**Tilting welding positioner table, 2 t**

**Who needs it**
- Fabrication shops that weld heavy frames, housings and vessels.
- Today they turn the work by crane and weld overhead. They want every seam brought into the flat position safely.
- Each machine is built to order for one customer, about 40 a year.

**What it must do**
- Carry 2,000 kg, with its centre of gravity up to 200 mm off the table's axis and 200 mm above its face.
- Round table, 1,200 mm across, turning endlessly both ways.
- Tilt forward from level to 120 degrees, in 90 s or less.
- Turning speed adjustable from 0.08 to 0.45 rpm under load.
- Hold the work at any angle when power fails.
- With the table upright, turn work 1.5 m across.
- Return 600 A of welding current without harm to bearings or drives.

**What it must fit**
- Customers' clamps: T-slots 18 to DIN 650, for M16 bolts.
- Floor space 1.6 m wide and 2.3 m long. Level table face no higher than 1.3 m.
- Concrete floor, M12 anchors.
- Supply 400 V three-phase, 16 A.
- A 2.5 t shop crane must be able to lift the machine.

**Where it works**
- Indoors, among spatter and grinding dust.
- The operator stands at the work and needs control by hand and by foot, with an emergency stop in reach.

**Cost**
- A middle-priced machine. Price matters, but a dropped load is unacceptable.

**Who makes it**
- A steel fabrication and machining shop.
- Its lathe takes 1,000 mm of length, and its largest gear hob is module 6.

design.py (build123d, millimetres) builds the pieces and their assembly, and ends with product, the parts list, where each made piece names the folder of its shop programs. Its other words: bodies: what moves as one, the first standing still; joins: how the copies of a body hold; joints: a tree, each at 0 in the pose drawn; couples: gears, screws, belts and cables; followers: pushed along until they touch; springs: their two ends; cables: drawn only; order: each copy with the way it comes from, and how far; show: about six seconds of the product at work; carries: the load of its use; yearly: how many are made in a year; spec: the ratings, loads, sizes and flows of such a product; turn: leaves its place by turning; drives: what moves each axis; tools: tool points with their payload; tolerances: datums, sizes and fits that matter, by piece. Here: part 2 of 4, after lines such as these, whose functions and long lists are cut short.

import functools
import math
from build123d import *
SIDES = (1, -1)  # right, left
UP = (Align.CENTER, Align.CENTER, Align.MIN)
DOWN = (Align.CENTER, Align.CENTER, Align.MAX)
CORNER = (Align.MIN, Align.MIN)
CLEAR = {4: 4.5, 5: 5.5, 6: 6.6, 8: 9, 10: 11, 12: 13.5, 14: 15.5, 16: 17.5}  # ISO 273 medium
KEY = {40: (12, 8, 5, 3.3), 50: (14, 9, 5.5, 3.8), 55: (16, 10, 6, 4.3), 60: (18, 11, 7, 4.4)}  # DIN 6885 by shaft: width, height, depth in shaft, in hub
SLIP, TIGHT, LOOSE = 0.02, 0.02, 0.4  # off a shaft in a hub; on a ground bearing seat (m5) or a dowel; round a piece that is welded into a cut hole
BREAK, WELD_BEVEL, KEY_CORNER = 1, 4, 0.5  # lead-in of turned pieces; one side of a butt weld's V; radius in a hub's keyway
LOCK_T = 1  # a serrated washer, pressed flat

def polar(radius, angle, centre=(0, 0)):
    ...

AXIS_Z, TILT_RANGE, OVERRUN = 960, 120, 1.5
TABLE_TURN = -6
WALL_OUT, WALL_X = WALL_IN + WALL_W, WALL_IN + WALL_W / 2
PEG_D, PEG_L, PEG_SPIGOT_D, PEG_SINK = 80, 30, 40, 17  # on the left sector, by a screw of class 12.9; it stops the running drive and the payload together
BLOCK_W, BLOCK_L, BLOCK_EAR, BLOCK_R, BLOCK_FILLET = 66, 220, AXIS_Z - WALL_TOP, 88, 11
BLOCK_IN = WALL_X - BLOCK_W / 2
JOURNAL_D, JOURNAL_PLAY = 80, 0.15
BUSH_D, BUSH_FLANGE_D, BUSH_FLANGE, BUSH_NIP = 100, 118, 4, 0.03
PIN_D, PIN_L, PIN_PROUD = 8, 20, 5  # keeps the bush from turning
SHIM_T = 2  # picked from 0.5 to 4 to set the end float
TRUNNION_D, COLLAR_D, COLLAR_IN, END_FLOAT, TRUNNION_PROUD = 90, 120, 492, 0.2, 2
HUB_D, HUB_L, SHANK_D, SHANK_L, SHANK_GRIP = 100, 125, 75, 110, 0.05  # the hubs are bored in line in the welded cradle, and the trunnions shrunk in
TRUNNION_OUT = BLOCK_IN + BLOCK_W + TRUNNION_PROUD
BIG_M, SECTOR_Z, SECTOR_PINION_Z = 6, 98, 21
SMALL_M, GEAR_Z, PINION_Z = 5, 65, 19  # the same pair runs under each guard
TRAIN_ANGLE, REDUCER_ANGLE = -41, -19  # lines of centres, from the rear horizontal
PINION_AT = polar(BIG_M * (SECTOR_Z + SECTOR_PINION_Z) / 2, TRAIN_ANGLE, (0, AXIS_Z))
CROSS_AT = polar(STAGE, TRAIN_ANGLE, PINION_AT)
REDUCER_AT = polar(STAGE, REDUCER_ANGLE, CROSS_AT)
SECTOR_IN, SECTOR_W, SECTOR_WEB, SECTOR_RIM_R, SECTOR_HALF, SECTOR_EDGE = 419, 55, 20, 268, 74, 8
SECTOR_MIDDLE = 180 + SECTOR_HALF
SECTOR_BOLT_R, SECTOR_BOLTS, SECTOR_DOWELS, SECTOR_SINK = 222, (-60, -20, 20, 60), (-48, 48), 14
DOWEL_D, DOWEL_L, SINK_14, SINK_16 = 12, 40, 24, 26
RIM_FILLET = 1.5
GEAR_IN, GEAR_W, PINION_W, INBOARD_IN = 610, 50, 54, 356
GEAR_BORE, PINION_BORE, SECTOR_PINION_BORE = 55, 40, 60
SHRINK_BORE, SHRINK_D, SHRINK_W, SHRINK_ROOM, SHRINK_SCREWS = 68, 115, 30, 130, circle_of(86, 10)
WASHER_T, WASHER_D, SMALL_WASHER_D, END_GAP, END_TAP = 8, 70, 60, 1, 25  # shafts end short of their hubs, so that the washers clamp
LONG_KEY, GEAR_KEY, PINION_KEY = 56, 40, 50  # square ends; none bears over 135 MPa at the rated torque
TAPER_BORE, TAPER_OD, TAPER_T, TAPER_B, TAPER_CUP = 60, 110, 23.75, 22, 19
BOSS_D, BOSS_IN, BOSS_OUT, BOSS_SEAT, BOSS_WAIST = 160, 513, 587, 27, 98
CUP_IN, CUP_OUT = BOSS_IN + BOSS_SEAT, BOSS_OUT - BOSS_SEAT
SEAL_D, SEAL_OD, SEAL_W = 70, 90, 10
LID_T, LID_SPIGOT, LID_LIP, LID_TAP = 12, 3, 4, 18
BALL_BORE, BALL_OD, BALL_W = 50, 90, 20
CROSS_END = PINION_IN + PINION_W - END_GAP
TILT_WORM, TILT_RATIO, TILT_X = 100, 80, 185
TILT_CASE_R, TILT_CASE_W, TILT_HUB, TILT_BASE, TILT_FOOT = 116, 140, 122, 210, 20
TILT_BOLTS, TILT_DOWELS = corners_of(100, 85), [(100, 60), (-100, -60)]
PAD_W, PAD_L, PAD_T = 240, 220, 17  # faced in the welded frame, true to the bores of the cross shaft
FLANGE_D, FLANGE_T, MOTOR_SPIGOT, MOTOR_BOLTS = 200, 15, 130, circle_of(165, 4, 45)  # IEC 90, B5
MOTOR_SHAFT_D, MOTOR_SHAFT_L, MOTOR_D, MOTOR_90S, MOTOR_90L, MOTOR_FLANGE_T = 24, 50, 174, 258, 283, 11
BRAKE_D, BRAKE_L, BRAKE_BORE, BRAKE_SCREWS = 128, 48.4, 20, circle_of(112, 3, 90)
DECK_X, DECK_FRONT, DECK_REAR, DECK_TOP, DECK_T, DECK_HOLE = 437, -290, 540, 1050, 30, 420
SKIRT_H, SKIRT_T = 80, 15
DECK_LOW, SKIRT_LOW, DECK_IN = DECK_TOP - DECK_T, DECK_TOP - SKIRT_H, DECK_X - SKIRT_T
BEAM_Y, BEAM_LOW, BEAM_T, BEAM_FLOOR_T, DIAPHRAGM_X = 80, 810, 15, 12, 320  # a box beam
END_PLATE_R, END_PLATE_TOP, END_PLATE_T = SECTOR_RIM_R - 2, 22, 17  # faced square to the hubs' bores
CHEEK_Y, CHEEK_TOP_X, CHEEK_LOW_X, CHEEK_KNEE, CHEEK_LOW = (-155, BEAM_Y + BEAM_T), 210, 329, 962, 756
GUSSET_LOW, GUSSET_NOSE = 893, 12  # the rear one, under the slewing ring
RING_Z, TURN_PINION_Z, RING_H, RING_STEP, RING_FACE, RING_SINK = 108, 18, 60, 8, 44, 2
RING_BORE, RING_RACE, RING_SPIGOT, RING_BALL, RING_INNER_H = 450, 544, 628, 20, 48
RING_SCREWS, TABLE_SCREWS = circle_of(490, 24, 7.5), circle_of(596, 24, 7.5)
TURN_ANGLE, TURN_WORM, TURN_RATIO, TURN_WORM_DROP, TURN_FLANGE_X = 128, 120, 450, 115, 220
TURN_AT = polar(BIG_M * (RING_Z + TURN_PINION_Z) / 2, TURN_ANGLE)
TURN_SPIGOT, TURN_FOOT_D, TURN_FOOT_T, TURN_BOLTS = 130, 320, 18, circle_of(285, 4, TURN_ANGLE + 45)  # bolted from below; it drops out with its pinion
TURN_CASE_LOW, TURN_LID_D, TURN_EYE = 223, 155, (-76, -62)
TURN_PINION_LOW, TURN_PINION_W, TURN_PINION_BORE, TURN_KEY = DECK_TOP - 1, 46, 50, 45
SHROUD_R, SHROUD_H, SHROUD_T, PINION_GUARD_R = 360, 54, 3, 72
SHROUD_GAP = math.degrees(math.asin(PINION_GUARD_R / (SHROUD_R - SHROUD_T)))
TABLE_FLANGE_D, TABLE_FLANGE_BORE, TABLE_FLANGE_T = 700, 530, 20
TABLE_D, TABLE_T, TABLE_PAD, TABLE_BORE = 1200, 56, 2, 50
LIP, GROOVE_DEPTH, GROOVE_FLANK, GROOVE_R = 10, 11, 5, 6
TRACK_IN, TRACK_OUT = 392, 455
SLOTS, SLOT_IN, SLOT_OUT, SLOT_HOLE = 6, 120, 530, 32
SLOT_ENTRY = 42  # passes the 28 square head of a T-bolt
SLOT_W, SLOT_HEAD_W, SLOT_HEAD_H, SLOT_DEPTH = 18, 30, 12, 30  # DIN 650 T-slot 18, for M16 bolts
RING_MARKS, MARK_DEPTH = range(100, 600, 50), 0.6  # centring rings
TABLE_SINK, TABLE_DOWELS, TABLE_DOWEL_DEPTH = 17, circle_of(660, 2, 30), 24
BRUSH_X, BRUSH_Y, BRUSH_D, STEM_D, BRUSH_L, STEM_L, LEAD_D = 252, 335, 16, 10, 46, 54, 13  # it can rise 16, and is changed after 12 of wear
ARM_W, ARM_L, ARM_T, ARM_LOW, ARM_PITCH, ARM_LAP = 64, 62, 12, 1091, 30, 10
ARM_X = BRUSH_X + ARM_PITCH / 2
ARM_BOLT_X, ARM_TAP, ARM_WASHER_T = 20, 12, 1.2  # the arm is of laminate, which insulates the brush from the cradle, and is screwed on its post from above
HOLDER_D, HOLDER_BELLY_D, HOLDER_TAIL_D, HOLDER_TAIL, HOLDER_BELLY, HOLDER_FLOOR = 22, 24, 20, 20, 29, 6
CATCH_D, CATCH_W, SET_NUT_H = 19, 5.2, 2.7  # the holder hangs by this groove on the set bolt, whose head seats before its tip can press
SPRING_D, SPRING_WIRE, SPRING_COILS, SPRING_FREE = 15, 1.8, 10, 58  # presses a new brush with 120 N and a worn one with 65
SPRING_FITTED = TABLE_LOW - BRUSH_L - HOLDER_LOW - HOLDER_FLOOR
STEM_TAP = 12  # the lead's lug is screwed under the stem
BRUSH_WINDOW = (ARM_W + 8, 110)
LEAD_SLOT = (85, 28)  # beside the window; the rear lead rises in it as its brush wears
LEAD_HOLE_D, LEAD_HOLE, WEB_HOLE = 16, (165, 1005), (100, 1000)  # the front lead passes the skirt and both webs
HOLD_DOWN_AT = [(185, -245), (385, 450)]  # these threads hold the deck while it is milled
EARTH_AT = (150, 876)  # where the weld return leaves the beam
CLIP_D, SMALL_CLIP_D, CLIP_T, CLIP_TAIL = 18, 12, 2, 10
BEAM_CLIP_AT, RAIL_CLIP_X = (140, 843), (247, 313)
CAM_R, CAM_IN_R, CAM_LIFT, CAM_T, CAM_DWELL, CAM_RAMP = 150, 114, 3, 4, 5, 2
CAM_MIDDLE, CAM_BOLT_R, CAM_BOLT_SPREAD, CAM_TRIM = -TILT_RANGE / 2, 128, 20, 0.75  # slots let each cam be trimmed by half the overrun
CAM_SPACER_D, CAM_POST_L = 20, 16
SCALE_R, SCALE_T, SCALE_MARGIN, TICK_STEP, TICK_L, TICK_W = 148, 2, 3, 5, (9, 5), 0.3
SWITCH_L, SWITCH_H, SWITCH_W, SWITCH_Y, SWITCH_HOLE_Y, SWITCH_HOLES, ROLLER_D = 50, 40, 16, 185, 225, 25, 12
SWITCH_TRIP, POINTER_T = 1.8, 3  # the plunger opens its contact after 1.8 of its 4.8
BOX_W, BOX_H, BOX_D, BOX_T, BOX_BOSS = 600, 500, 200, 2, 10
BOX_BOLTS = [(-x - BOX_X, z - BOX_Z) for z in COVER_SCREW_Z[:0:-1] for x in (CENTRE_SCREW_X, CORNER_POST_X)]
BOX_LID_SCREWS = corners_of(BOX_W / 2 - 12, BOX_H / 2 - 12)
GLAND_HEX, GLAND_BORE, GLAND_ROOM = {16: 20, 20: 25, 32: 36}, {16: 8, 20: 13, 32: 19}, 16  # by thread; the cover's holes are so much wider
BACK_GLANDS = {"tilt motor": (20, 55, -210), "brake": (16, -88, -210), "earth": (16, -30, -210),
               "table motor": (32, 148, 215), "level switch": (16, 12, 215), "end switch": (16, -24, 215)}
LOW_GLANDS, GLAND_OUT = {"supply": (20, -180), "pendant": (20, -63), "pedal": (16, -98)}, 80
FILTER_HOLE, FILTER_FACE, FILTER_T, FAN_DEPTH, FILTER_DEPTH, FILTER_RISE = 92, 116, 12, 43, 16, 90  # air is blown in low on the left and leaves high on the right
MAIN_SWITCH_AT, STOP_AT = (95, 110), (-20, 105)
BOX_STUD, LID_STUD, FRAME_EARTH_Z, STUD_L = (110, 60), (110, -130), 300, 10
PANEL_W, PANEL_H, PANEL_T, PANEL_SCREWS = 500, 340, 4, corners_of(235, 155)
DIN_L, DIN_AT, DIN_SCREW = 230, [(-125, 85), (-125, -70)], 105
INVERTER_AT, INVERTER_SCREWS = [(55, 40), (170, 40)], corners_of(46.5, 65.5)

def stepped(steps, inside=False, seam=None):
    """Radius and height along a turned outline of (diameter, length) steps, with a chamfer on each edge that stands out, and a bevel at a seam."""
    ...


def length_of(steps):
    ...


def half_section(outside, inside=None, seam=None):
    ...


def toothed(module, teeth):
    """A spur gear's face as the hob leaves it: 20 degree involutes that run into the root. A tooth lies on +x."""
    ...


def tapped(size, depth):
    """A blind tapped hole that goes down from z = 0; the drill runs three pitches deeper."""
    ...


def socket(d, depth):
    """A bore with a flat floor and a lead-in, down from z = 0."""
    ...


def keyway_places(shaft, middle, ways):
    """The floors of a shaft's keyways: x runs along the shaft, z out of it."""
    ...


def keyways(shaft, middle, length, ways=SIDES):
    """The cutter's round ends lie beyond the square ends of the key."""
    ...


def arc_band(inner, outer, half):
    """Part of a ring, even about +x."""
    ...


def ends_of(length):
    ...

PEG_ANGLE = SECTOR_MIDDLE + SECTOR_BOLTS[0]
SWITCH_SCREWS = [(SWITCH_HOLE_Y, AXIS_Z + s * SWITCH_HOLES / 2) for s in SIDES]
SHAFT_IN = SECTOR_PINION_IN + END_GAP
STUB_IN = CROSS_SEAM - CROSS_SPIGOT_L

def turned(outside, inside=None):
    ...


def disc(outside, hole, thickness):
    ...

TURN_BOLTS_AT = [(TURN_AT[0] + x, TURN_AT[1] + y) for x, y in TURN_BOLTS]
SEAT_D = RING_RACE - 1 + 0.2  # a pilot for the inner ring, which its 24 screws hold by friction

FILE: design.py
def make_deck_plate():
    with BuildPart() as deck:
        with BuildSketch():
            with Locations((0, (DECK_FRONT + DECK_REAR) / 2)):
                Rectangle(2 * DECK_IN, DECK_REAR - DECK_FRONT - 2 * SKIRT_T)
            Circle(DECK_HOLE / 2, mode=Mode.SUBTRACT)
            with Locations((ARM_X, BRUSH_WINDOW[1] / 2 - DECK_FRONT)):
                RectangleRounded(*BRUSH_WINDOW, 3, mode=Mode.SUBTRACT)
            with Locations((BRUSH_X - LEAD_SLOT[0] / 2, BRUSH_Y)):
                SlotOverall(*LEAD_SLOT, mode=Mode.SUBTRACT)
            with Locations(TURN_AT):
                Circle(TURN_SPIGOT / 2, mode=Mode.SUBTRACT)
        extrude(amount=DECK_T)
        with Locations((0, 0, DECK_T)):
            Hole(SEAT_D / 2, RING_SINK)
            with Locations(*RING_SCREWS):
                Hole(8)
            with Locations(*HOLD_DOWN_AT):
                Hole(5)
            with Locations(*TURN_BOLTS_AT):
                Hole(6)
    return deck.part


def make_rear_skirt():
    with BuildPart() as skirt:
        with BuildSketch():
            with Locations((-DECK_X, SKIRT_LOW)):
                Rectangle(2 * DECK_X, SKIRT_H, align=CORNER)
        extrude(amount=SKIRT_T)
    return skirt.part


def make_front_skirt():
    with BuildPart() as skirt:
        add(make_rear_skirt())
        with Locations(LEAD_HOLE):
            Hole(LEAD_HOLE_D / 2)
    return skirt.part


def make_side_skirt():
    with BuildPart() as skirt:
        with BuildSketch():
            with Locations((DECK_FRONT + SKIRT_T, SKIRT_LOW)):
                Rectangle(DECK_REAR - DECK_FRONT - 2 * SKIRT_T, SKIRT_H, align=CORNER)
            with Locations((0, AXIS_Z)):
                Circle((HUB_D + LOOSE) / 2, mode=Mode.SUBTRACT)
        extrude(amount=SKIRT_T)
    return skirt.part


def make_front_web():
    half = [(DECK_X, BEAM_LOW), (DECK_X, SKIRT_LOW), (DECK_IN, SKIRT_LOW), (DECK_IN, DECK_LOW)]
    with BuildPart() as web:
        with BuildSketch():
            Polygon(*half, *[(-x, z) for x, z in half[::-1]], align=None)
        extrude(amount=BEAM_T)
        with Locations(WEB_HOLE):
            Hole(LEAD_HOLE_D / 2)
    return web.part


def make_rear_web():
    with BuildPart() as web:
        add(make_front_web())
        with Locations(EARTH_AT, BEAM_CLIP_AT):
            Hole(3)
    return web.part


def make_beam_floor():
    with BuildPart() as floor:
        Box(2 * DECK_X, 2 * (BEAM_Y - BEAM_T), BEAM_FLOOR_T, align=UP)
    return floor.part


def make_diaphragm():
    with BuildPart() as plate:
        with BuildSketch():
            with Locations((BEAM_T - BEAM_Y, BEAM_LOW + BEAM_FLOOR_T)):
                Rectangle(2 * (BEAM_Y - BEAM_T), DECK_LOW - BEAM_LOW - BEAM_FLOOR_T, align=CORNER)
            with Locations((0, AXIS_Z)):
                Circle((HUB_D + LOOSE) / 2, mode=Mode.SUBTRACT)
        extrude(amount=BEAM_T)
    return plate.part


END_PLATE_BOLTS, END_PLATE_DOWELS = ([polar(SECTOR_BOLT_R, SECTOR_MIDDLE + a) for a in angles] for angles in (SECTOR_BOLTS, SECTOR_DOWELS))


def make_end_plate():
    with BuildPart() as plate:
        with BuildSketch():
            Circle(END_PLATE_R)
            with Locations((0, END_PLATE_TOP)):
                Rectangle(2 * END_PLATE_R, END_PLATE_R, align=(Align.CENTER, Align.MIN), mode=Mode.SUBTRACT)
            Circle(TRUNNION_D / 2 + 2, mode=Mode.SUBTRACT)
        extrude(amount=END_PLATE_T)
        with Locations(*END_PLATE_BOLTS):
            Hole(7)
        with Locations(*END_PLATE_DOWELS):
            Hole((DOWEL_D - TIGHT) / 2)
    return plate.part


def make_cheek():
    with BuildPart() as cheek:
        with BuildSketch():
            Polygon((CHEEK_LOW_X, CHEEK_LOW), (DECK_X, CHEEK_LOW), (DECK_X, SKIRT_LOW), (DECK_IN, SKIRT_LOW), (DECK_IN, DECK_LOW),
                    (CHEEK_TOP_X, DECK_LOW), (CHEEK_TOP_X, CHEEK_KNEE), align=None)
        extrude(amount=BEAM_T)
    return cheek.part


def make_gusset():
    front = DECK_FRONT + SKIRT_T
    with BuildPart() as gusset:
        with BuildSketch():
            Polygon((-BEAM_Y, GUSSET_LOW), (-BEAM_Y, DECK_LOW), (front, DECK_LOW), (front, SKIRT_LOW), (-BEAM_Y - GUSSET_NOSE, GUSSET_LOW), align=None)
        extrude(amount=BEAM_T)
    return gusset.part


COLLAR_OUT = BLOCK_IN - BUSH_FLANGE - END_FLOAT - SHIM_T
TRUNNION = [(SHANK_D + SHANK_GRIP, SHANK_L), (TRUNNION_D, COLLAR_IN - DECK_X), (COLLAR_D, COLLAR_OUT - COLLAR_IN), (JOURNAL_D - JOURNAL_PLAY, TRUNNION_OUT - COLLAR_OUT)]
TRUNNION_HUB = [(HUB_D, HUB_L)], [(SHANK_D, HUB_L)]


def make_trunnion():
    return turned(TRUNNION)


def make_trunnion_hub():
    return turned(*TRUNNION_HUB)


SECTOR_TIP_R = BIG_M * (SECTOR_Z + 2) / 2
SECTOR_HOLES, SECTOR_PINS = ([polar(SECTOR_BOLT_R, a) for a in angles] for angles in (SECTOR_BOLTS, SECTOR_DOWELS))
# The peg's seat and the cams' threads are used on the left; on the right they are spare.
PEG_SEAT = polar(SECTOR_BOLT_R, SECTOR_MIDDLE - PEG_ANGLE)
CAM_TAPS = [polar(CAM_BOLT_R, SECTOR_MIDDLE - CAM_MIDDLE + s * CAM_BOLT_SPREAD) for s in SIDES]


def sector_blank(radius=SECTOR_TIP_R):
    """The sector before its teeth are cut. It is even about +x, so that one piece serves both sides."""
    edges = [polar(SECTOR_EDGE, s * (SECTOR_HALF + 90)) for s in SIDES]
    far = [polar(2 * radius, s * SECTOR_HALF, edge) for s, edge in zip(SIDES, edges)]
    with BuildSketch(mode=Mode.PRIVATE) as outline:
        Polygon(edges[1], far[1], (3 * radius, 0), far[0], edges[0], align=None)
        Circle(radius, mode=Mode.INTERSECT)
        Circle(TRUNNION_D / 2 + 0.05, mode=Mode.SUBTRACT)  # sits on the trunnion as its pilot
    return outline.sketch


def make_sector():
    with BuildPart() as sector:
        with BuildSketch():
            add(toothed(BIG_M, SECTOR_Z))
            add(sector_blank(SECTOR_TIP_R + 1), mode=Mode.INTERSECT)
        extrude(amount=SECTOR_W)
        with BuildSketch(Plane.XZ) as recess:
            Rectangle(SECTOR_RIM_R, SECTOR_W - SECTOR_WEB, align=CORNER)
            fillet(recess.vertices().group_by(Axis.X)[-1].sort_by(Axis.Y)[-1], RIM_FILLET)
        revolve(axis=Axis.Z, mode=Mode.SUBTRACT)
        with Locations((0, 0, SECTOR_W)):
            with Locations(*SECTOR_HOLES):
                CounterBoreHole(CLEAR[14] / 2, SINK_14 / 2, SECTOR_SINK)
            with Locations(*SECTOR_PINS):
                Hole(DOWEL_D / 2)
            with Locations(PEG_SEAT):
                Hole(PEG_SPIGOT_D / 2, SECTOR_SINK)
            with Locations(*CAM_TAPS):
                Hole(3)
    return sector.part


PEG = [(PEG_SPIGOT_D - 0.3, SECTOR_SINK - END_GAP), (PEG_D, PEG_L)]


def make_stop_peg():
    with BuildPart() as peg:
        revolve(half_section(PEG), Axis.Z)
        Hole(CLEAR[14] / 2)
        with Locations((0, 0, length_of(PEG))):
            add(socket(SINK_14, PEG_SINK), mode=Mode.SUBTRACT)
    return peg.part


def make_shroud():
    """Open toward +x, where the pinion reaches in."""
    with BuildPart() as shroud:
        with BuildSketch():
            Circle(SHROUD_R)
            Circle(SHROUD_R - SHROUD_T, mode=Mode.SUBTRACT)
            Polygon((0, 0), polar(2 * SHROUD_R, -SHROUD_GAP), polar(2 * SHROUD_R, SHROUD_GAP), align=None, mode=Mode.SUBTRACT)
        extrude(amount=SHROUD_H)
    return shroud.part


PINION_GUARD_LEG = math.hypot(*TURN_AT) - (SHROUD_R - SHROUD_T) * math.cos(math.radians(SHROUD_GAP))


def make_pinion_guard():
    with BuildPart() as guard:
        with BuildSketch():
            for radius, mode in ((PINION_GUARD_R, Mode.ADD), (PINION_GUARD_R - SHROUD_T, Mode.SUBTRACT)):
                with Locations((-PINION_GUARD_R, 0)):
                    SlotCenterToCenter(2 * PINION_GUARD_R, 2 * radius, mode=mode)
            with Locations((-PINION_GUARD_LEG, 0)):
                Rectangle(4 * PINION_GUARD_R, 4 * PINION_GUARD_R, align=(Align.MAX, Align.CENTER), mode=Mode.SUBTRACT)
        extrude(amount=SHROUD_H)
    return guard.part


POST_TAPS = [Plane((s * ARM_BOLT_X, ARM_LOW, ARM_T / 2), z_dir=(0, 1, 0)) for s in SIDES]


def make_brush_post():
    with BuildPart() as post:
        with BuildSketch():
            with Locations((0, DECK_TOP - ARM_LAP)):
                Rectangle(ARM_W - 2, ARM_LOW - DECK_TOP + ARM_LAP, align=(Align.CENTER, Align.MIN))
        extrude(amount=ARM_T)
        with Locations(*POST_TAPS):
            add(tapped(5, ARM_TAP), mode=Mode.SUBTRACT)
    return post.part


ARM_SEATS = [(s * ARM_PITCH / 2, 0) for s in SIDES]
ARM_SCREWS = [Plane((s * ARM_W / 2, 0, ARM_T / 2), z_dir=(s, 0, 0)) for s in SIDES]
ARM_BOLTS = [(s * ARM_BOLT_X, BRUSH_Y + DECK_FRONT - ARM_T / 2) for s in SIDES]


def make_brush_arm():
    """One seat holds the brush; the other is spare."""
    with BuildPart() as arm:
        with Locations((0, BRUSH_Y + DECK_FRONT)):
            Box(ARM_W, ARM_L, ARM_T, align=(Align.CENTER, Align.MAX, Align.MIN))
        with Locations(*ARM_SEATS):
            Hole(HOLDER_D / 2)
        with Locations(*ARM_SCREWS):
            Hole(2.5, (ARM_W - ARM_PITCH) / 2)
        with Locations(*ARM_BOLTS):
            Hole(CLEAR[5] / 2)
    return arm.part


HOLDER_L = HOLDER_TAIL + HOLDER_BELLY + ARM_T
BRUSH_HOLDER = [(HOLDER_TAIL_D, HOLDER_TAIL), (HOLDER_BELLY_D, HOLDER_BELLY), (HOLDER_D - 0.05, ARM_T)]
BRUSH = [(STEM_D - 0.1, STEM_L), (BRUSH_D - 0.1, BRUSH_L)]


def make_brush_holder():
    with BuildPart() as holder:
        revolve(half_section(BRUSH_HOLDER), Axis.Z)
        Hole(STEM_D / 2)
        with Locations((0, 0, HOLDER_L)):
            add(socket(BRUSH_D, HOLDER_L - HOLDER_FLOOR), mode=Mode.SUBTRACT)
        with Locations((0, 0, HOLDER_L - (ARM_T + CATCH_W) / 2)):
            add(disc(HOLDER_BELLY_D, CATCH_D, CATCH_W), mode=Mode.SUBTRACT)
    return holder.part


BRUSH_OUTLINE = [(BRUSH[0][0] / 2, 0), *stepped(BRUSH)[2:]]  # the stem's end is left square, as the lug's contact face


def make_brush():
    with BuildPart() as brush:
        with BuildSketch(Plane.XZ):
            Polygon(*BRUSH_OUTLINE, (0, length_of(BRUSH)), (0, 0), align=None)
        revolve(axis=Axis.Z)
        with Locations(ends_of(0)[1]):
            add(tapped(6, STEM_TAP), mode=Mode.SUBTRACT)
    return brush.part


def make_brush_spring():
    return disc(SPRING_D, SPRING_D - 2 * SPRING_WIRE, SPRING_FITTED)


def cam_lead():
    """How far the top of the ramp lies from the roller when the switch opens."""
    top, foot = Vector(CAM_R + CAM_LIFT, 0), Vector(polar(CAM_R, -CAM_RAMP))
    normal = (top - foot).normalized().cross(Vector(0, 0, 1))
    return -math.degrees(math.atan2(normal.Y, normal.X) + math.acos((top.dot(normal) + ROLLER_D / 2) / (CAM_R + SWITCH_TRIP + ROLLER_D / 2)))


CAM_BOLTS = [polar(CAM_BOLT_R, s * CAM_BOLT_SPREAD) for s in SIDES]


def make_limit_cam():
    """An arc about +x with a lobe at one end; turned over, it serves the other end of the range."""
    top = TILT_RANGE / 2 + cam_lead()
    half = top + CAM_DWELL
    with BuildPart() as cam:
        with BuildSketch():
            add(arc_band(CAM_IN_R, CAM_R, half))
            with BuildLine():
                crest = [polar(CAM_R + CAM_LIFT, a) for a in (top, (top + half) / 2, half)]
                ThreePointArc(*crest)
                Polyline(crest[2], polar(CAM_BOLT_R, half), polar(CAM_R, top - CAM_RAMP), crest[0])
            make_face()
            for s in SIDES:
                SlotCenterPoint(polar(CAM_BOLT_R, s * CAM_BOLT_SPREAD), polar(CAM_BOLT_R, s * CAM_BOLT_SPREAD + CAM_TRIM), 6 + LOOSE, mode=Mode.SUBTRACT)
        extrude(amount=CAM_T)
    return cam.part


CAM_POST, CAM_SPACER = ([(CAM_SPACER_D, length)] for length in (CAM_POST_L, SWITCH_W - CAM_T))


def standoff(outside):
    with BuildPart() as piece:
        revolve(half_section(outside), Axis.Z)
        Hole(CLEAR[6] / 2)
    return piece.part


def make_cam_post():
    return standoff(CAM_POST)


def make_cam_spacer():
    return standoff(CAM_SPACER)


TICKS = [(a - TILT_RANGE / 2, TICK_L[a % 30 > 0]) for a in range(0, TILT_RANGE + 1, TICK_STEP)]


def make_angle_scale():
    with BuildPart() as arc:
        with BuildSketch():
            add(arc_band(CAM_IN_R, SCALE_R, TILT_RANGE / 2 + SCALE_MARGIN))
            with Locations(*CAM_BOLTS):
                Circle(CLEAR[6] / 2, mode=Mode.SUBTRACT)
        extrude(amount=SCALE_T)
        with BuildSketch(Plane.XY.offset(SCALE_T)):
            for angle, length in TICKS:
                with Locations(polar(SCALE_R - 1 - length / 2, angle)):
                    Rectangle(length, TICK_W, rotation=angle)
        extrude(amount=-TICK_W, mode=Mode.SUBTRACT)
    return arc.part


# ---------------------------------------------------------------- table

FLANGE_SEAT_D = RING_SPIGOT + 0.2


def make_table_flange():
    with BuildPart() as flange:
        Cylinder(TABLE_FLANGE_D / 2, TABLE_FLANGE_T, align=UP)
        Hole(TABLE_FLANGE_BORE / 2)
        Cylinder(FLANGE_SEAT_D / 2, RING_SINK, align=UP, mode=Mode.SUBTRACT)
        with Locations(*TABLE_SCREWS):
            Hole(CLEAR[16] / 2)
        with Locations(*TABLE_DOWELS):
            Hole((DOWEL_D - TIGHT) / 2)
    return flange.part


def rim_groove(reach=5):
    """The groove round the rim, as a section that reaches past the table."""
    r, low, high = TABLE_D / 2, TABLE_PAD + LIP, TABLE_T - LIP
    with BuildSketch(mode=Mode.PRIVATE) as section:
        Polygon((r + reach, low), (r + reach, high), (r, high), (r - GROOVE_DEPTH, high - GROOVE_FLANK), (r - GROOVE_DEPTH, low + GROOVE_FLANK), (r, low), align=None)
        fillet(section.vertices().group_by(Axis.X)[0], GROOVE_R)
    return section.sketch


TABLE_PADS = [(TABLE_FLANGE_BORE / 2, TABLE_FLANGE_D / 2), (TRACK_IN, TRACK_OUT)]  # the flange's seat, the brushes' track


def table_pad(inner, outer, low=0):
    with BuildSketch(mode=Mode.PRIVATE) as section:
        Polygon((inner - 2 * low, low), (outer + 2 * low, low), (outer + 2 * TABLE_PAD, TABLE_PAD), (inner - 2 * TABLE_PAD, TABLE_PAD), align=None)
    return section.sketch


def make_table():
    with BuildPart() as table:
        with BuildSketch(Plane.XZ):
            with Locations((TABLE_BORE / 2, TABLE_PAD)):
                Rectangle((TABLE_D - TABLE_BORE) / 2, TABLE_T - TABLE_PAD, align=CORNER)
            for inner, outer in TABLE_PADS:
                add(table_pad(inner, outer))
            add(rim_groove(), mode=Mode.SUBTRACT)
            with Locations(*[(r, TABLE_T) for r in RING_MARKS]):
                RegularPolygon(MARK_DEPTH, 4, mode=Mode.SUBTRACT)
            with Locations((TABLE_D / 2, TABLE_T)):
                RegularPolygon(BREAK, 4, mode=Mode.SUBTRACT)
        revolve(axis=Axis.Z)
        for width, height in ((SLOT_W, SLOT_DEPTH), (SLOT_HEAD_W, SLOT_HEAD_H)):
            with BuildSketch(Plane.XY.offset(TABLE_T - SLOT_DEPTH)):
                with PolarLocations((SLOT_IN + SLOT_OUT) / 2, SLOTS):
                    SlotCenterToCenter(SLOT_OUT - SLOT_IN, width)
            extrude(amount=height, mode=Mode.SUBTRACT)
        with Locations((0, 0, TABLE_T)):
            with PolarLocations(SLOT_OUT, SLOTS):
                CounterBoreHole(SLOT_HOLE / 2, SLOT_ENTRY / 2, SLOT_DEPTH)
            with Locations(*TABLE_SCREWS):
                CounterBoreHole(CLEAR[16] / 2, SINK_16 / 2, TABLE_SINK)
        with Locations(*TABLE_DOWELS):
            Cylinder(DOWEL_D / 2, TABLE_DOWEL_DEPTH, align=UP, mode=Mode.SUBTRACT)
    return table.part


# ---------------------------------------------------------------- bought parts, by their outsides

HEX = {5: (8, 3.5), 6: (10, 4), 8: (13, 5.3), 10: (16, 6.4), 12: (18, 7.5)}  # ISO 4017: across flats, height
SOCKET = {4: (7, 3), 5: (8.5, 4), 6: (10, 5), 12: (18, 10), 14: (21, 12), 16: (24, 14)}  # ISO 4762: head, key


def hexagon(across_flats, height, plane=Plane.XY):
    with BuildPart(mode=Mode.PRIVATE) as prism:
        with BuildSketch(plane):
            RegularPolygon(across_flats / 2, 6, major_radius=False)
        extrude(amount=height)
    return prism.part


def make_bolt(size, length):
    with BuildPart() as bolt:
        add(hexagon(*HEX[size]))
        Cylinder(size / 2, length, align=DOWN)
    return bolt.part


def make_cap_screw(size, length):
    head, key = SOCKET[size]
    with BuildPart() as screw:
        Cylinder(head / 2, size, align=UP)
        chamfer(screw.edges().group_by(Axis.Z)[-1], size / 12)
        Cylinder(size / 2, length, align=DOWN)
        add(hexagon(key, size, Plane.XY.offset(0.45 * size)), mode=Mode.SUBTRACT)
    return screw.part


def make_button_screw(length=10):
    with BuildPart() as screw:
        with BuildSketch(Plane.XZ):
            with BuildLine():
                Polyline((2.3, 3.3), (0, 3.3), (0, -length), (3, -length), (3, 0), (5.25, 0), (5.25, 0.5))
                RadiusArc((5.25, 0.5), (2.3, 3.3), -6)
            make_face()
        revolve(axis=Axis.Z)
        add(hexagon(3.9, 3, Plane.XY.offset(1.3)), mode=Mode.SUBTRACT)
    return screw.part


def make_dowel(d, length):
    with BuildPart() as pin:
        Cylinder(d / 2, length, align=UP)
        chamfer(pin.edges().filter_by(GeomType.CIRCLE), d / 10)
    return pin.part


def make_key(shaft, length):
    with BuildPart() as key:
        Box(length, *KEY[shaft][:2], align=UP)
        chamfer(key.edges().group_by(Axis.Z)[-1], KEY_CORNER)
    return key.part


def make_shrink_disc():
    """Two thrust rings, which the screws draw up the cones of an inner ring."""
    with BuildPart() as unit:
        add(disc(SHRINK_BORE + 7, SHRINK_BORE - SLIP, SHRINK_W))
        with Locations((0, 0, 1), (0, 0, SHRINK_W - 12)):
            add(disc(SHRINK_D, SHRINK_BORE + 6, 11))
        with Locations((0, 0, SHRINK_W - 1)), Locations(*SHRINK_SCREWS):
            add(make_bolt(6, 25))
    return unit.part


def make_lock_washer(size):
    return disc(HEX[size][0], {6: 6.4, 10: 10.5, 12: 13}[size], LOCK_T)


def make_spring_washer():
    return disc(11, 5.3, ARM_WASHER_T)


SEALING_T, RING_LUG_T, RING_LUG_REACH = 2, 1, 20


def make_sealing_washer():
    return disc(14, 6.2, SEALING_T)


def make_nut(size, height):
    with BuildPart() as nut:
        add(hexagon(HEX[size][0], height))
        Hole(size / 2)
    return nut.part


def make_earth_ring():
    with BuildPart() as terminal:
        Cylinder(6, RING_LUG_T, align=UP)
        Box(12, 5, RING_LUG_T, align=(Align.MIN, Align.CENTER, Align.MIN))
        with Locations(Plane((9, 0, 3.5), z_dir=(1, 0, 0))):
            Cylinder(3.4, RING_LUG_REACH - 9, align=UP)
        Hole(3.2)
    return terminal.part


def make_grease_nipple():
    with BuildPart() as nipple:
        with BuildSketch(Plane.XZ):
            Polygon((0, -5.5), (3, -5.5), (3, 3), (2.3, 5), (2.3, 6.5), (3.25, 8), (2, 10.5), (0, 10.5), align=None)
        revolve(axis=Axis.Z)
        add(hexagon(7, 3))
    return nipple.part


def make_eye_bolt():
    with BuildPart() as eye:
        Cylinder(10, 6, align=UP)
        Cylinder(3, 13, align=DOWN)
        with Locations((0, 0, 18)):
            Torus(14, 4, rotation=(90, 0, 0))
    return eye.part


def revolved(*points):
    with BuildPart() as ring:
        with BuildSketch(Plane.XZ):
            Polygon(*points, align=None)
        revolve(axis=Axis.Z)
    return ring.part


def make_taper_cup():
    return revolved((45.5, 0), (TAPER_OD / 2 - 1.5, 0), (TAPER_OD / 2, 1.5), (TAPER_OD / 2, TAPER_CUP), (50.5, TAPER_CUP))


def make_taper_cone():
    low, r = TAPER_T - TAPER_B, TAPER_BORE / 2
    with BuildPart() as cone:
        add(revolved((r, low), (36.8, low), (36.8, 4.6), (35.2, 4.6), (38.1, 19.5), (42.5, 19.5), (42.5, TAPER_T), (r + 2, TAPER_T), (r, TAPER_T - 2)))
        add(revolved((41.4, 3), (42.8, 3), (47, 21), (45.6, 21)))  # cage
        with PolarLocations(42.5, 19), Locations(Location((0, 0, 12), (0, 13.1, 0))):
            Cone(5.7, 6.15, 15)  # rollers
    return cone.part


def make_ball_outer():
    with BuildPart() as ring:
        add(turned([(BALL_OD, BALL_W)], [(77, BALL_W)]))
        with Locations((0, 0, BALL_W / 2)):
            Torus(35, 6.4, mode=Mode.SUBTRACT)
    return ring.part


def make_ball_inner():
    with BuildPart() as ring:
        add(turned([(63, BALL_W)], [(BALL_BORE, BALL_W)]))
        with Locations((0, 0, BALL_W / 2)), PolarLocations(35, 10):
            Sphere(6.35)
        with Locations((0, 0, 1.5), (0, 0, BALL_W - 2.5)):
            add(disc(76.9, 62, 1))  # seals
    return ring.part


def make_shaft_seal():
    r, out = SEAL_D / 2, SEAL_OD / 2
    return revolved((r + 2, 0), (out, 0), (out, SEAL_W), (out - 2, SEAL_W), (out - 2, 2), (r + 3.5, 2), (r + 3.5, 8), (r + 1, 8), (r, 6.5), (r + 2, 3))


def make_ring_inner():
    with BuildPart() as ring:
        add(turned([(RING_RACE - 1, RING_INNER_H)], [(RING_BORE, RING_INNER_H)]))
        with Locations((0, 0, (RING_STEP + RING_INNER_H) / 2)):
            Torus(RING_RACE / 2, RING_BALL / 2)  # the row of balls
        with Locations(*RING_SCREWS):
            Hole(CLEAR[16] / 2)
    return ring.part


RING_THREAD = 30


def make_ring_outer():
    with BuildPart() as ring:
        with Locations((0, 0, RING_STEP)):
            add(extrude(toothed(BIG_M, RING_Z), amount=RING_FACE, dir=(0, 0, 1), mode=Mode.PRIVATE))
            add(turned([(RING_SPIGOT, RING_H - RING_STEP)]))
        Hole((RING_RACE + 1) / 2)
        with Locations((0, 0, (RING_STEP + RING_INNER_H) / 2)):
            Torus(RING_RACE / 2, RING_BALL / 2 + 0.05, mode=Mode.SUBTRACT)
        with Locations((0, 0, RING_H)), Locations(*TABLE_SCREWS):
            Hole(8, RING_THREAD)
    return ring.part


TERMINAL_BOX, TERMINAL_TOP, TERMINAL_Z, ENTRY_Y = 98, 134, -105, 106


def make_motor_housing(length):
    """The flange's face lies on z = 0 and the terminal box on +y."""
    front, back = -44, 70 - length
    with BuildPart() as housing:
        with BuildSketch(Plane.XY.offset(front)):
            Circle(76)
            with PolarLocations(78, 36):
                Rectangle(17.8, 3)
        extrude(amount=back - front)
        with Locations((0, 0, front)):
            Cylinder(83, 20, align=DOWN)
            Cylinder(68, -front, align=UP)
        Cylinder(FLANGE_D / 2, MOTOR_FLANGE_T, align=DOWN)
        Cylinder(MOTOR_SPIGOT / 2 - SLIP, 3.5, align=UP)
        with Locations(*MOTOR_BOLTS):
            Hole(6, MOTOR_FLANGE_T + 1)
        with Locations((0, TERMINAL_TOP, TERMINAL_Z)):
            Box(TERMINAL_BOX, 64, TERMINAL_BOX, align=(Align.CENTER, Align.MAX, Align.CENTER))
            Box(TERMINAL_BOX + 4, 8, TERMINAL_BOX + 4, align=(Align.CENTER, Align.MAX, Align.CENTER))
        with Locations(Location((-TERMINAL_BOX / 2, ENTRY_Y, TERMINAL_Z), (0, 90, 0))):
            Cylinder(13, 6)  # cable entry
        Hole(MOTOR_SHAFT_D / 2 + 0.1)
        with Locations((0, 0, front - 30)):
            Cylinder(41, length - 160, align=DOWN, mode=Mode.SUBTRACT)  # the stator's bore
    return housing.part


def make_motor_cowl():
    with BuildPart() as cowl:
        Cylinder(MOTOR_D / 2, 70, align=UP)
        fillet(cowl.edges().group_by(Axis.Z)[0], 9)
        with Locations((0, 0, 3)):
            Cylinder(80, 70, align=UP, mode=Mode.SUBTRACT)
        with BuildSketch():
            for r in (63, 52, 41, 30, 19):
                Circle(r + 3)
                Circle(r - 3, mode=Mode.SUBTRACT)
            with PolarLocations(0, 3):
                Rectangle(MOTOR_D, 7, mode=Mode.SUBTRACT)
        extrude(amount=4, mode=Mode.SUBTRACT)  # air grille
    return cowl.part


def make_motor_rotor(length):
    with BuildPart() as rotor:
        with Locations((0, 0, MOTOR_SHAFT_L)):
            Cylinder(MOTOR_SHAFT_D / 2, MOTOR_SHAFT_L + length - 18, align=DOWN)
        with Locations((MOTOR_SHAFT_D / 2 - 1, 0, MOTOR_SHAFT_L / 2)):
            Box(8, 8, 40)  # key
        with Locations((0, 0, -74.5)):
            Cylinder(40.6, length - 161, align=DOWN)
        with Locations((0, 0, 35 - length)):
            Cylinder(17, 28)
            with PolarLocations(38, 7):
                Box(48, 3, 28)  # fan
    return rotor.part


WORM_R, HUB_R = 22, 20

def worm_shaft(length, tail=0):
    """The reducer's input along -z from the motor's flange: a hollow hub with a keyway, then the worm, whose thread isn't drawn."""
    with BuildPart() as worm:
        with Locations((0, 0, -4.5)):
            Cylinder(HUB_R, length - 4.5, align=DOWN)
        with Locations((0, 0, -length + 60)):
            Cylinder(WORM_R, 130, align=UP)
        Hole(MOTOR_SHAFT_D / 2, MOTOR_SHAFT_L + 2)
        Box(MOTOR_SHAFT_D / 2 + 3.3, 8, MOTOR_SHAFT_L + 2, align=(Align.MIN, Align.CENTER, Align.MAX), mode=Mode.SUBTRACT)
        if tail:
            with Locations((0, 0, -length)):
                Cylinder(BRAKE_BORE / 2, tail, align=DOWN)
                with Locations((BRAKE_BORE / 2 - 0.5, 0, -2)):
                    Box(6, 6, tail - 4, align=DOWN)  # key for the brake
    return worm.part


def motor_seat(depth):
    """What a reducer's case leaves free for the motor's spigot, its bolts and the worm, along -z from the flange."""
    with BuildPart(mode=Mode.PRIVATE) as room:
        Cylinder(MOTOR_SPIGOT / 2, 4, align=DOWN)
        Cylinder(HUB_R + 0.1, depth + 1, align=DOWN)
        with Locations((0, 0, -depth + 59.5)):
            Cylinder(WORM_R + 1, 131, align=UP)
        with Locations(*MOTOR_BOLTS):
            Cylinder(5, FLANGE_T, align=DOWN)
    return room.part


TILT_FLANGE_Y = -128
TILT_INPUT = Plane((0, TILT_FLANGE_Y, -TILT_WORM), x_dir=(0, 0, 1), z_dir=(0, -1, 0))
TILT_BRAKE = Plane((0, TILT_CASE_R, -TILT_WORM), x_dir=(-1, 0, 0), z_dir=(0, 1, 0))
TILT_INPUT_L, WHEEL_W, BRAKE_THREAD = TILT_CASE_R - TILT_FLANGE_Y, 40, 16


def make_tilt_case():
    """The output runs along x through the origin, the worm along y below it."""
    with BuildPart() as case:
        with BuildSketch(Plane.YZ):
            Circle(TILT_CASE_R)
            with Locations((0, 26)):
                Rectangle(2 * TILT_CASE_R, TILT_BASE - TILT_FOOT + 27, align=(Align.CENTER, Align.MAX))
        extrude(amount=TILT_CASE_W / 2, both=True)
        with Locations((0, 0, -TILT_BASE)):
            Box(PAD_W, PAD_L, TILT_FOOT, align=UP)
            with Locations(*TILT_BOLTS):
                Cylinder(CLEAR[12] / 2, TILT_FOOT, align=UP, mode=Mode.SUBTRACT)
            with Locations(*TILT_DOWELS):
                Cylinder(PIN_D / 2, TILT_FOOT, align=UP, mode=Mode.SUBTRACT)
        with Locations((0, 0, TILT_CASE_R)):
            Box(58, 44, 8)  # filler lid
        for side in SIDES:
            with Locations(Plane((side * TILT_CASE_W / 2, 0, 0), x_dir=(0, 1, 0), z_dir=(side, 0, 0))):
                Cylinder(104, 10, align=UP)  # side cover
                Cylinder(52, TILT_HUB - TILT_CASE_W / 2, align=UP)
                with PolarLocations(92, 6, 30), Locations((0, 0, 10)):
                    add(hexagon(*HEX[10]))
        with Locations(TILT_INPUT):
            Cylinder(FLANGE_D / 2, FLANGE_T, align=DOWN)
            add(motor_seat(TILT_INPUT_L), mode=Mode.SUBTRACT)
        with Locations(TILT_BRAKE), Locations(*BRAKE_SCREWS):
            Hole(3, BRAKE_THREAD)
        with Locations(Plane.YZ):
            Cylinder(TILT_CASE_R - 18, WHEEL_W + 1, mode=Mode.SUBTRACT)  # oil bath
            with Locations((0, 0, 15 - TILT_HUB)):
                Cylinder(25.05, 3 * TILT_HUB, align=UP, mode=Mode.SUBTRACT)
    return case.part


TILT_SHOULDER = INBOARD_IN - (PINION_W - GEAR_W) / 2 - TILT_X
TILT_END = TILT_SHOULDER + PINION_W - END_GAP
TILT_KEY = (PINION_BORE, TILT_END - PINION_KEY / 2, PINION_KEY, (1,))
TURN_SHOULDER = TURN_PINION_LOW - DECK_LOW
TURN_KEYS = (TURN_PINION_BORE, TURN_SHOULDER + TURN_KEY / 2, TURN_KEY, SIDES)
TURN_END = TURN_SHOULDER + TURN_PINION_W - END_GAP


def output_shaft(body_d, start, shoulder, end, wheel_z, wheel_r, key):
    """A worm wheel, whose teeth aren't drawn, on its shaft."""
    with BuildPart() as shaft:
        with Locations((0, 0, start)):
            add(turned([(body_d, shoulder - start), (key[0] - SLIP, end - shoulder)]))
        with Locations((0, 0, wheel_z)):
            Cylinder(wheel_r, WHEEL_W)
        add(keyways(*key), mode=Mode.SUBTRACT)
        with Locations((0, 0, end)):
            Hole(6, END_TAP)
    return shaft.part


def make_tilt_output():
    return output_shaft(50, 16 - TILT_HUB, TILT_SHOULDER, TILT_END, 0, TILT_WORM - WORM_R - 0.5, TILT_KEY)


def make_tilt_worm():
    return worm_shaft(TILT_INPUT_L, 24)


TURN_INPUT = Plane((TURN_FLANGE_X, TURN_WORM, -TURN_WORM_DROP), x_dir=(0, 0, -1), z_dir=(1, 0, 0))
TURN_INPUT_L = TURN_FLANGE_X + 125


def make_table_case():
    """It hangs under the deck from z = 0; the planetary stage sits between the motor's flange and the worm."""
    with BuildPart() as case:
        Cylinder(TURN_SPIGOT / 2 - SLIP, 12, align=UP)
        Cylinder(TURN_FOOT_D / 2, TURN_FOOT_T, align=DOWN)
        Cylinder(85, 60, align=DOWN)
        with Locations((0, 0, -TURN_CASE_LOW)):
            Cylinder(130, 12, align=UP)
            Cylinder(122, TURN_CASE_LOW - 55, align=UP)
            Cylinder(TURN_LID_D / 2, 12, align=DOWN)
        with Locations(ends_of(0)[1]):
            with Locations((0, 0, TURN_CASE_LOW)), PolarLocations(118, 8):
                add(hexagon(*HEX[10]))
            with Locations((0, 0, TURN_CASE_LOW + 12)), PolarLocations(66, 6, 10):
                add(hexagon(*HEX[10]))
        with Locations((*TURN_EYE, -TURN_CASE_LOW)):
            Cylinder(3, 16, align=UP, mode=Mode.SUBTRACT)
        with Locations(TURN_INPUT):
            Cylinder(FLANGE_D / 2, FLANGE_T, align=DOWN)
            Cylinder(70, 85, align=DOWN)
            Cylinder(48, TURN_INPUT_L + 12, align=DOWN)
            add(motor_seat(TURN_INPUT_L), mode=Mode.SUBTRACT)
        with Locations(*TURN_BOLTS):
            Hole(CLEAR[12] / 2, TURN_FOOT_T)
        with Locations((0, 0, -TURN_WORM_DROP)):
            Cylinder(110, WHEEL_W + 1, mode=Mode.SUBTRACT)  # oil bath
        with Locations((0, 0, 10 - TURN_CASE_LOW)):
            Cylinder(30.05, 2 * TURN_CASE_LOW, align=UP, mode=Mode.SUBTRACT)
    return case.part


def make_table_output():
    return output_shaft(60, 11 - TURN_CASE_LOW, TURN_SHOULDER, TURN_END, -TURN_WORM_DROP, TURN_WORM - WORM_R - 0.5, TURN_KEYS)


def make_table_worm():
    return worm_shaft(TURN_INPUT_L)


BRAKE_DISC, BRAKE_HUB = 9, 34


def make_brake_body():
    with BuildPart() as body:
        with Locations((0, 0, BRAKE_DISC)):
            add(turned([(BRAKE_D - 1, 7), (BRAKE_D, BRAKE_L - BRAKE_DISC - 7)], [(BRAKE_HUB + 1, BRAKE_L - BRAKE_DISC)]))  # armature and coil
        with Locations(*BRAKE_SCREWS):
            Cylinder(5, BRAKE_DISC + 1, align=UP)
            Hole(3.2)
    return body.part


def make_brake_disc():
    with BuildPart() as rotor:
        Cylinder(50, BRAKE_DISC, align=UP)
        Cylinder(BRAKE_HUB / 2, 20, align=UP)
        Hole(BRAKE_BORE / 2)
        Box(6, BRAKE_BORE / 2 + 2.8, 20, align=(Align.CENTER, Align.MIN, Align.MIN), mode=Mode.SUBTRACT)
    return rotor.part


PLUNGER_D, SWITCH_NOSE = 8, 14


def make_limit_switch():
    """It looks along -x; its back lies on z = 0."""
    with BuildPart() as switch:
        with Locations((SWITCH_Y, 0, 0)):
            Box(SWITCH_L, SWITCH_H, SWITCH_W, align=(Align.MIN, Align.CENTER, Align.MIN))
        with Locations(Plane((SWITCH_Y, 0, SWITCH_W / 2), z_dir=(-1, 0, 0))):
            Cylinder(7, SWITCH_NOSE, align=UP)
            Cylinder(PLUNGER_D / 2 + 0.05, 2 * SWITCH_NOSE + 2, mode=Mode.SUBTRACT)
        with Locations(*[(y, z - AXIS_Z) for y, z in SWITCH_SCREWS]):
            Hole(2.6)
    return switch.part


def make_switch_plunger():
    with BuildPart() as plunger:
        with Locations((ROLLER_D / 2, 0, 0)):
            Cylinder(ROLLER_D / 2, CAM_T)
        with Locations(Plane((ROLLER_D / 2, 0, 0), z_dir=(1, 0, 0))):
            Cylinder(PLUNGER_D / 2, SWITCH_Y + SWITCH_NOSE - CAM_R - CAM_LIFT - ROLLER_D / 2, align=UP)
    return plunger.part


def in_clip(d):
    """Where the cable lies, if the clip's screw stands at the origin; it runs along y."""
    return -d / 2 - CLIP_TAIL, 0, d / 2 + CLIP_T


def make_p_clip(d):
    x, _, z = in_clip(d)
    with BuildPart() as clip:
        with BuildSketch(Plane.XZ):
            with Locations((x, 0)):
                Rectangle(7 - x, CLIP_T, align=CORNER)
            with Locations((x, z)):
                Circle(d / 2 + CLIP_T)
                Circle(d / 2, mode=Mode.SUBTRACT)
        extrude(amount=7.5, both=True)
        Hole(CLEAR[6] / 2)
    return clip.part


def make_lead_clip():
    """Its loop takes two leads, one over the other."""
    x, _, z = in_clip(LEAD_D)
    with BuildPart() as clip:
        with BuildSketch(Plane.XZ):
            with Locations((x, 0)):
                Rectangle(7 - x, CLIP_T, align=CORNER)
            with Locations((x, z + LEAD_D / 2)):
                SlotCenterToCenter(LEAD_D, LEAD_D + 2 * CLIP_T, rotation=90)
                SlotCenterToCenter(LEAD_D, LEAD_D, rotation=90, mode=Mode.SUBTRACT)
        extrude(amount=7.5, both=True)
        Hole(CLEAR[6] / 2)
    return clip.part


LUG_TONGUE, LUG_REACH, BRUSH_LUG_REACH, ROPE_BARREL, BARREL_L = 3, 44, 40, 14, 26


def make_cable_lug(barrel, screw=10, tongue=22, reach=LUG_REACH):
    with BuildPart() as lug:
        with BuildSketch():
            with Locations(((reach - BARREL_L) / 2, 0)):
                SlotCenterToCenter(reach - BARREL_L, tongue)
        extrude(amount=LUG_TONGUE)
        with Locations(Plane((reach - BARREL_L, 0, barrel / 2), z_dir=(1, 0, 0))):
            Cylinder(barrel / 2, BARREL_L, align=UP)
        Hole(screw / 2 + 0.25)
    return lug.part


def make_brush_lug():
    return make_cable_lug(ROPE_BARREL, 6, 20, BRUSH_LUG_REACH)


def make_lead_lug():
    with BuildPart() as lug:
        add(make_cable_lug(ROPE_BARREL))
        with Locations((LUG_REACH - 10, 0, ROPE_BARREL - 2)):
            Cylinder(3, 8, align=UP)  # its clamp screw takes the lead once that is laid
    return lug.part


# places on the enclosure, with z pointing out of it (into it, for the stud)
GLAND_PLANES = {**{name: (size, Plane((x, 0, z), x_dir=(1, 0, 0), z_dir=(0, -1, 0))) for name, (size, x, z) in BACK_GLANDS.items()},
                **{name: (size, Plane((x, GLAND_OUT, -BOX_H / 2), x_dir=(1, 0, 0), z_dir=(0, 0, -1))) for name, (size, x) in LOW_GLANDS.items()}}
FILTER_PLANES = [Plane((s * BOX_W / 2, BOX_D / 2, s * FILTER_RISE), x_dir=(0, 1, 0), z_dir=(s, 0, 0)) for s in SIDES]
STOP_PLANE = Plane((*STOP_AT, BOX_H / 2))
MAIN_SWITCH_PLANE = Plane((-BOX_W / 2, *MAIN_SWITCH_AT), x_dir=(0, 1, 0), z_dir=(-1, 0, 0))
BOX_STUD_PLANE = Plane((*BOX_STUD, BOX_T - BOX_H / 2), x_dir=(-1, 0, 0))


def make_enclosure():
    """Its back lies on y = 0."""
    with BuildPart() as box:
        Box(BOX_W, BOX_D, BOX_H, align=(Align.CENTER, Align.MIN, Align.CENTER))
        with Locations((0, BOX_T, 0)):
            Box(BOX_W - 2 * BOX_T, BOX_D, BOX_H - 2 * BOX_T, align=(Align.CENTER, Align.MIN, Align.CENTER), mode=Mode.SUBTRACT)
        with Locations(Plane.XZ.offset(-BOX_D)), Locations(*BOX_LID_SCREWS):
            Box(22, 22, 8, align=UP)
            Hole(3, 9)
        with Locations(Plane.XZ.offset(-BOX_T - BOX_BOSS)), Locations(*PANEL_SCREWS):
            Cylinder(7, BOX_BOSS, align=UP)
            Hole(3, 8)
        with Locations(Plane.XZ), Locations(*BOX_BOLTS):
            Hole(3.5, BOX_T)
        for size, plane in GLAND_PLANES.values():
            with Locations(plane):
                Hole(size / 2 + 0.1, BOX_T)
        with Locations(*FILTER_PLANES):
            Box(FILTER_HOLE, FILTER_HOLE, BOX_T, align=DOWN, mode=Mode.SUBTRACT)
        with Locations(STOP_PLANE, MAIN_SWITCH_PLANE):
            Hole(11.15, BOX_T)
        with Locations(BOX_STUD_PLANE):
            Cylinder(3, STUD_L, align=UP)
    return box.part


def make_enclosure_lid():
    with BuildPart() as lid:
        Box(BOX_W, BOX_H, BOX_T, align=UP)
        with Locations(*BOX_LID_SCREWS):
            Hole(CLEAR[6] / 2)
        with Locations((*LID_STUD, BOX_T)):
            Cylinder(3, STUD_L, align=UP)
    return lid.part


def filter_housing(depth):
    """A louvred face on a shaft that snaps into the wall. The mat behind the louvres isn't drawn"""
    shaft, bore = FILTER_HOLE - 0.2, FILTER_HOLE - 3.4
    with BuildPart(mode=Mode.PRIVATE) as housing:
        Box(FILTER_FACE, FILTER_FACE, FILTER_T, align=UP)
        Box(shaft, shaft, depth, align=DOWN)
        with BuildSketch(Plane.XZ):
            Polygon((shaft / 2 + 0.7, -BOX_T), (-shaft / 2 - 0.7, -BOX_T), (-shaft / 2, -BOX_T - 4), (shaft / 2, -BOX_T - 4), align=None)  # barbs
        extrude(amount=8, both=True)
        with Locations((0, 0, FILTER_T - 2)):
            Box(bore, bore, depth + FILTER_T, align=DOWN, mode=Mode.SUBTRACT)
            with GridLocations(1, 8, 1, 11):
                Box(bore - 4, 5, 2, align=UP, mode=Mode.SUBTRACT)
    return housing.part


def make_exit_filter():
    return filter_housing(FILTER_DEPTH)


def make_filter_fan():
    with BuildPart() as fan:
        add(filter_housing(FAN_DEPTH))
        with Locations((0, 0, -FAN_DEPTH)):
            Cylinder(18, 25, align=UP)  # hub; the blades aren't drawn
            with PolarLocations(0, 2, 0, 180):
                Box(FILTER_HOLE - 1, 4, 3, align=UP)
    return fan.part


def make_din_rail():
    """EN 60715, 35 x 7.5."""
    half = [(12.5, 1), (12.5, 7.5), (17.5, 7.5), (17.5, 6.5), (13.5, 6.5), (13.5, 0)]
    with BuildPart() as rail:
        with BuildSketch(Plane.YZ):
            Polygon(*half, *[(-y, z) for y, z in half[::-1]], align=None)
        extrude(amount=DIN_L / 2, both=True)
        with GridLocations(2 * DIN_SCREW, 1, 2, 1):
            Hole(CLEAR[4] / 2)
    return rail.part


def make_rail_device(width, height, depth, poles):
    """Switchgear that snaps on the rail, with a row of terminals at the top and at the bottom."""
    half = [(0, 7.5), (17.6, 7.5), (17.6, 6.5), (16.9, 6.5), (17.6, 4), (height / 2, 4), (height / 2, depth - 15), (22.5, depth - 15), (22.5, depth), (0, depth)]
    with BuildPart() as device:
        with BuildSketch(Plane.YZ):
            Polygon(*half, *[(-y, z) for y, z in half[-2:0:-1]], align=None)
        extrude(amount=width / 2, both=True)
        with Locations((0, 0, depth - 15)), GridLocations(width / poles, height - 10, poles, 2):
            Hole(2.2, 6)
    return device.part


INVERTER = (105, 143, 158)


def make_inverter():
    with BuildPart() as inverter:
        Box(*INVERTER, align=UP)
        with Locations(*[(-x, z, 4) for x, z in INVERTER_SCREWS]):
            Box(14, 16, INVERTER[2], align=UP, mode=Mode.SUBTRACT)
            Hole(CLEAR[4] / 2)
        with Locations((0, 30, INVERTER[2])):
            Box(50, 22, 2, mode=Mode.SUBTRACT)  # display
    return inverter.part


GLAND_L, GLAND_THREAD = 27, 9


def make_gland(size):
    with BuildPart() as gland:
        add(turned([(GLAND_HEX[size] - 2, GLAND_L)]))
        add(hexagon(GLAND_HEX[size], 6.5))
        Cylinder(size / 2, GLAND_THREAD, align=DOWN)
        Hole(GLAND_BORE[size] / 2)
    return gland.part


def make_panel_nut(thread, across_flats):
    with BuildPart() as nut:
        add(hexagon(across_flats, 6))
        Hole(thread / 2)
    return nut.part


def make_stop_button():
    with BuildPart() as button:
        add(revolved((0, -13), (11, -13), (11, 0), (14.75, 0), (14.75, 11), (10, 11), (10, 20), (20, 22), (20, 33), (14, 39), (0, 39)))
    return button.part


def make_switch_knob():
    with BuildPart() as knob:
        Box(48, 48, 5, align=UP)
        Cylinder(16, 12, align=UP)
        Box(10, 40, 26, align=UP)
        Cylinder(11, 13, align=DOWN)
    return knob.part


CONTACT_L = 45


def make_contact_block():
    with BuildPart() as block:
        Cylinder(15, 14, align=UP)
        with Locations((0, 0, 14)):
            Box(30, 38, CONTACT_L - 14, align=UP)
        Cylinder(11, 13, align=UP, mode=Mode.SUBTRACT)
    return block.part


SOCKET_TAIL, SOCKET_TAP = 34, 18


def make_weld_socket():
    return revolved((0, SOCKET_TAP - SOCKET_TAIL), (5, SOCKET_TAP - SOCKET_TAIL), (5, -SOCKET_TAIL), (9, -SOCKET_TAIL),
                    (9, -16), (15, -16), (15, 0), (21, 0), (21, 14), (6.5, 14), (6.5, -10), (0, -10))


PENDANT = (70, 220, 55)


def make_pendant():
    with BuildPart() as pendant:
        Box(*PENDANT, align=UP)
        fillet(pendant.edges().filter_by(Axis.Z), 10)
        with Locations((0, 0, PENDANT[2])):
            with Locations((0, -45)), GridLocations(32, 34, 2, 3):
                Cylinder(11, 5, align=UP)  # tilt up and down, forward, reverse, stop, reset
            with Locations((0, 32)):
                Cylinder(13, 16, align=UP)  # speed
            with Locations((0, 80)):
                Cylinder(20, 24, align=UP)  # emergency stop
    return pendant.part


PEDAL = (65, 114, 30)


def make_pedal():
    with BuildPart() as pedal:
        with BuildSketch(Plane.YZ):
            Polygon((-57, 0), (57, 0), (57, 22), (42, 24), (-45, PEDAL[2]), (-48, 12), (-48, 4), (-57, 4), align=None)
        extrude(amount=PEDAL[0] / 2, both=True)
    return pedal.part


PLUG_R, PLUG_L = 31, 140


def make_mains_plug():
    return revolved((0, 0), (14, 0), (16, 24), (PLUG_R, 45), (PLUG_R, 102), (28, 102), (28, PLUG_L), (25, PLUG_L), (25, 105), (0, 105))


# ---------------------------------------------------------------- where the pieces stand

def place(origin, z_dir=(0, 0, 1), x_dir=None):
    return Plane(origin, x_dir=x_dir or ((0, 1, 0) if z_dir[0] else (1, 0, 0)), z_dir=z_dir).location


def outward(side, x, at, angle=0, way=1):
    """On an axis across the machine, x from the middle, looking out (or in); the piece's +x lies at that angle from the rear."""
    return place((side * x, *at), (side * way, 0, 0), (0, *polar(1, angle)))


def upright(side, x, thickness, y=0, z=0):
    """For a piece drawn in side view, between x and x + thickness from the middle."""
    return place((x if side > 0 else -x - thickness, y, z), (1, 0, 0))


def facing(y, x=0, z=0):
    """For a piece drawn in front view, with its back at y."""
    return place((x, y, z), (0, -1, 0))


def rearward(x, y, z):
    return place((x, y, z), (0, 1, 0), (-1, 0, 0))


def hanging(x, y, z, turn=0):
    return place((x, y, z), (0, 0, -1), (*polar(1, turn), 0))


def meshing(tooth, teeth, line, other):
    """Where a tooth of the second gear lies, if the first has one at that angle and the line of centres runs so."""
    return line + 180 + ((line - tooth) * teeth / 360 % 1 + 0.5) * 360 / other


def keys_in(shaft, key):
    return [shaft * plane.location for plane in keyway_places(key[0], key[1], key[3])]


AXIS = (0, AXIS_Z)
PINION_TURN = meshing(SECTOR_MIDDLE, SECTOR_Z, TRAIN_ANGLE, SECTOR_PINION_Z)
CROSS_TURN = meshing(PINION_TURN, GEAR_Z, TRAIN_ANGLE, PINION_Z)
OUTPUT_TURN = meshing(CROSS_TURN, GEAR_Z, REDUCER_ANGLE, PINION_Z)
TABLE_PINION_TURN = meshing(TABLE_TURN, RING_Z, TURN_ANGLE, TURN_PINION_Z)
PINION_SHAFTS = [outward(s, SHAFT_IN, PINION_AT, PINION_TURN) for s in SIDES]
CROSS_LEFT, CROSS_RIGHT = outward(-1, CROSS_END, CROSS_AT, CROSS_TURN, -1), outward(1, STUB_IN, CROSS_AT, CROSS_TURN)
PINION_LIDS = [outward(s, x, PINION_AT, 0, way) for s in SIDES for x, way in ((BOSS_IN - LID_T, 1), (BOSS_OUT + LID_T, -1))]
SHAFT_LIDS = [outward(s, BOSS_OUT + LID_T, CROSS_AT, 0, -1) for s in SIDES]
CUPS = [outward(s, x, PINION_AT, 0, way) for s in SIDES for x, way in ((CUP_IN, -1), (CUP_OUT, 1))]
GUARDS = [outward(s, WALL_OUT, PINION_AT, TRAIN_ANGLE) for s in SIDES]
CAPS = [upright(s, BLOCK_IN, BLOCK_W, *AXIS) for s in SIDES]
SECTORS = [outward(s, SECTOR_IN, AXIS, SECTOR_MIDDLE) for s in SIDES]
TILT_CASE = Location((TILT_X, *REDUCER_AT))
TILT_OUTPUT = outward(1, TILT_X, REDUCER_AT, OUTPUT_TURN)
TILT_MOTOR = TILT_CASE * TILT_INPUT.location * Rot(180, 0, 0)
BRAKE = TILT_CASE * TILT_BRAKE.location
TURN_CASE = Location((*TURN_AT, DECK_LOW))
TURN_OUTPUT = TURN_CASE * Rot(0, 0, TABLE_PINION_TURN)
TURN_MOTOR = TURN_CASE * TURN_INPUT.location * Rot(180, 0, 0)
TURNED = Rot(0, 0, TABLE_TURN)
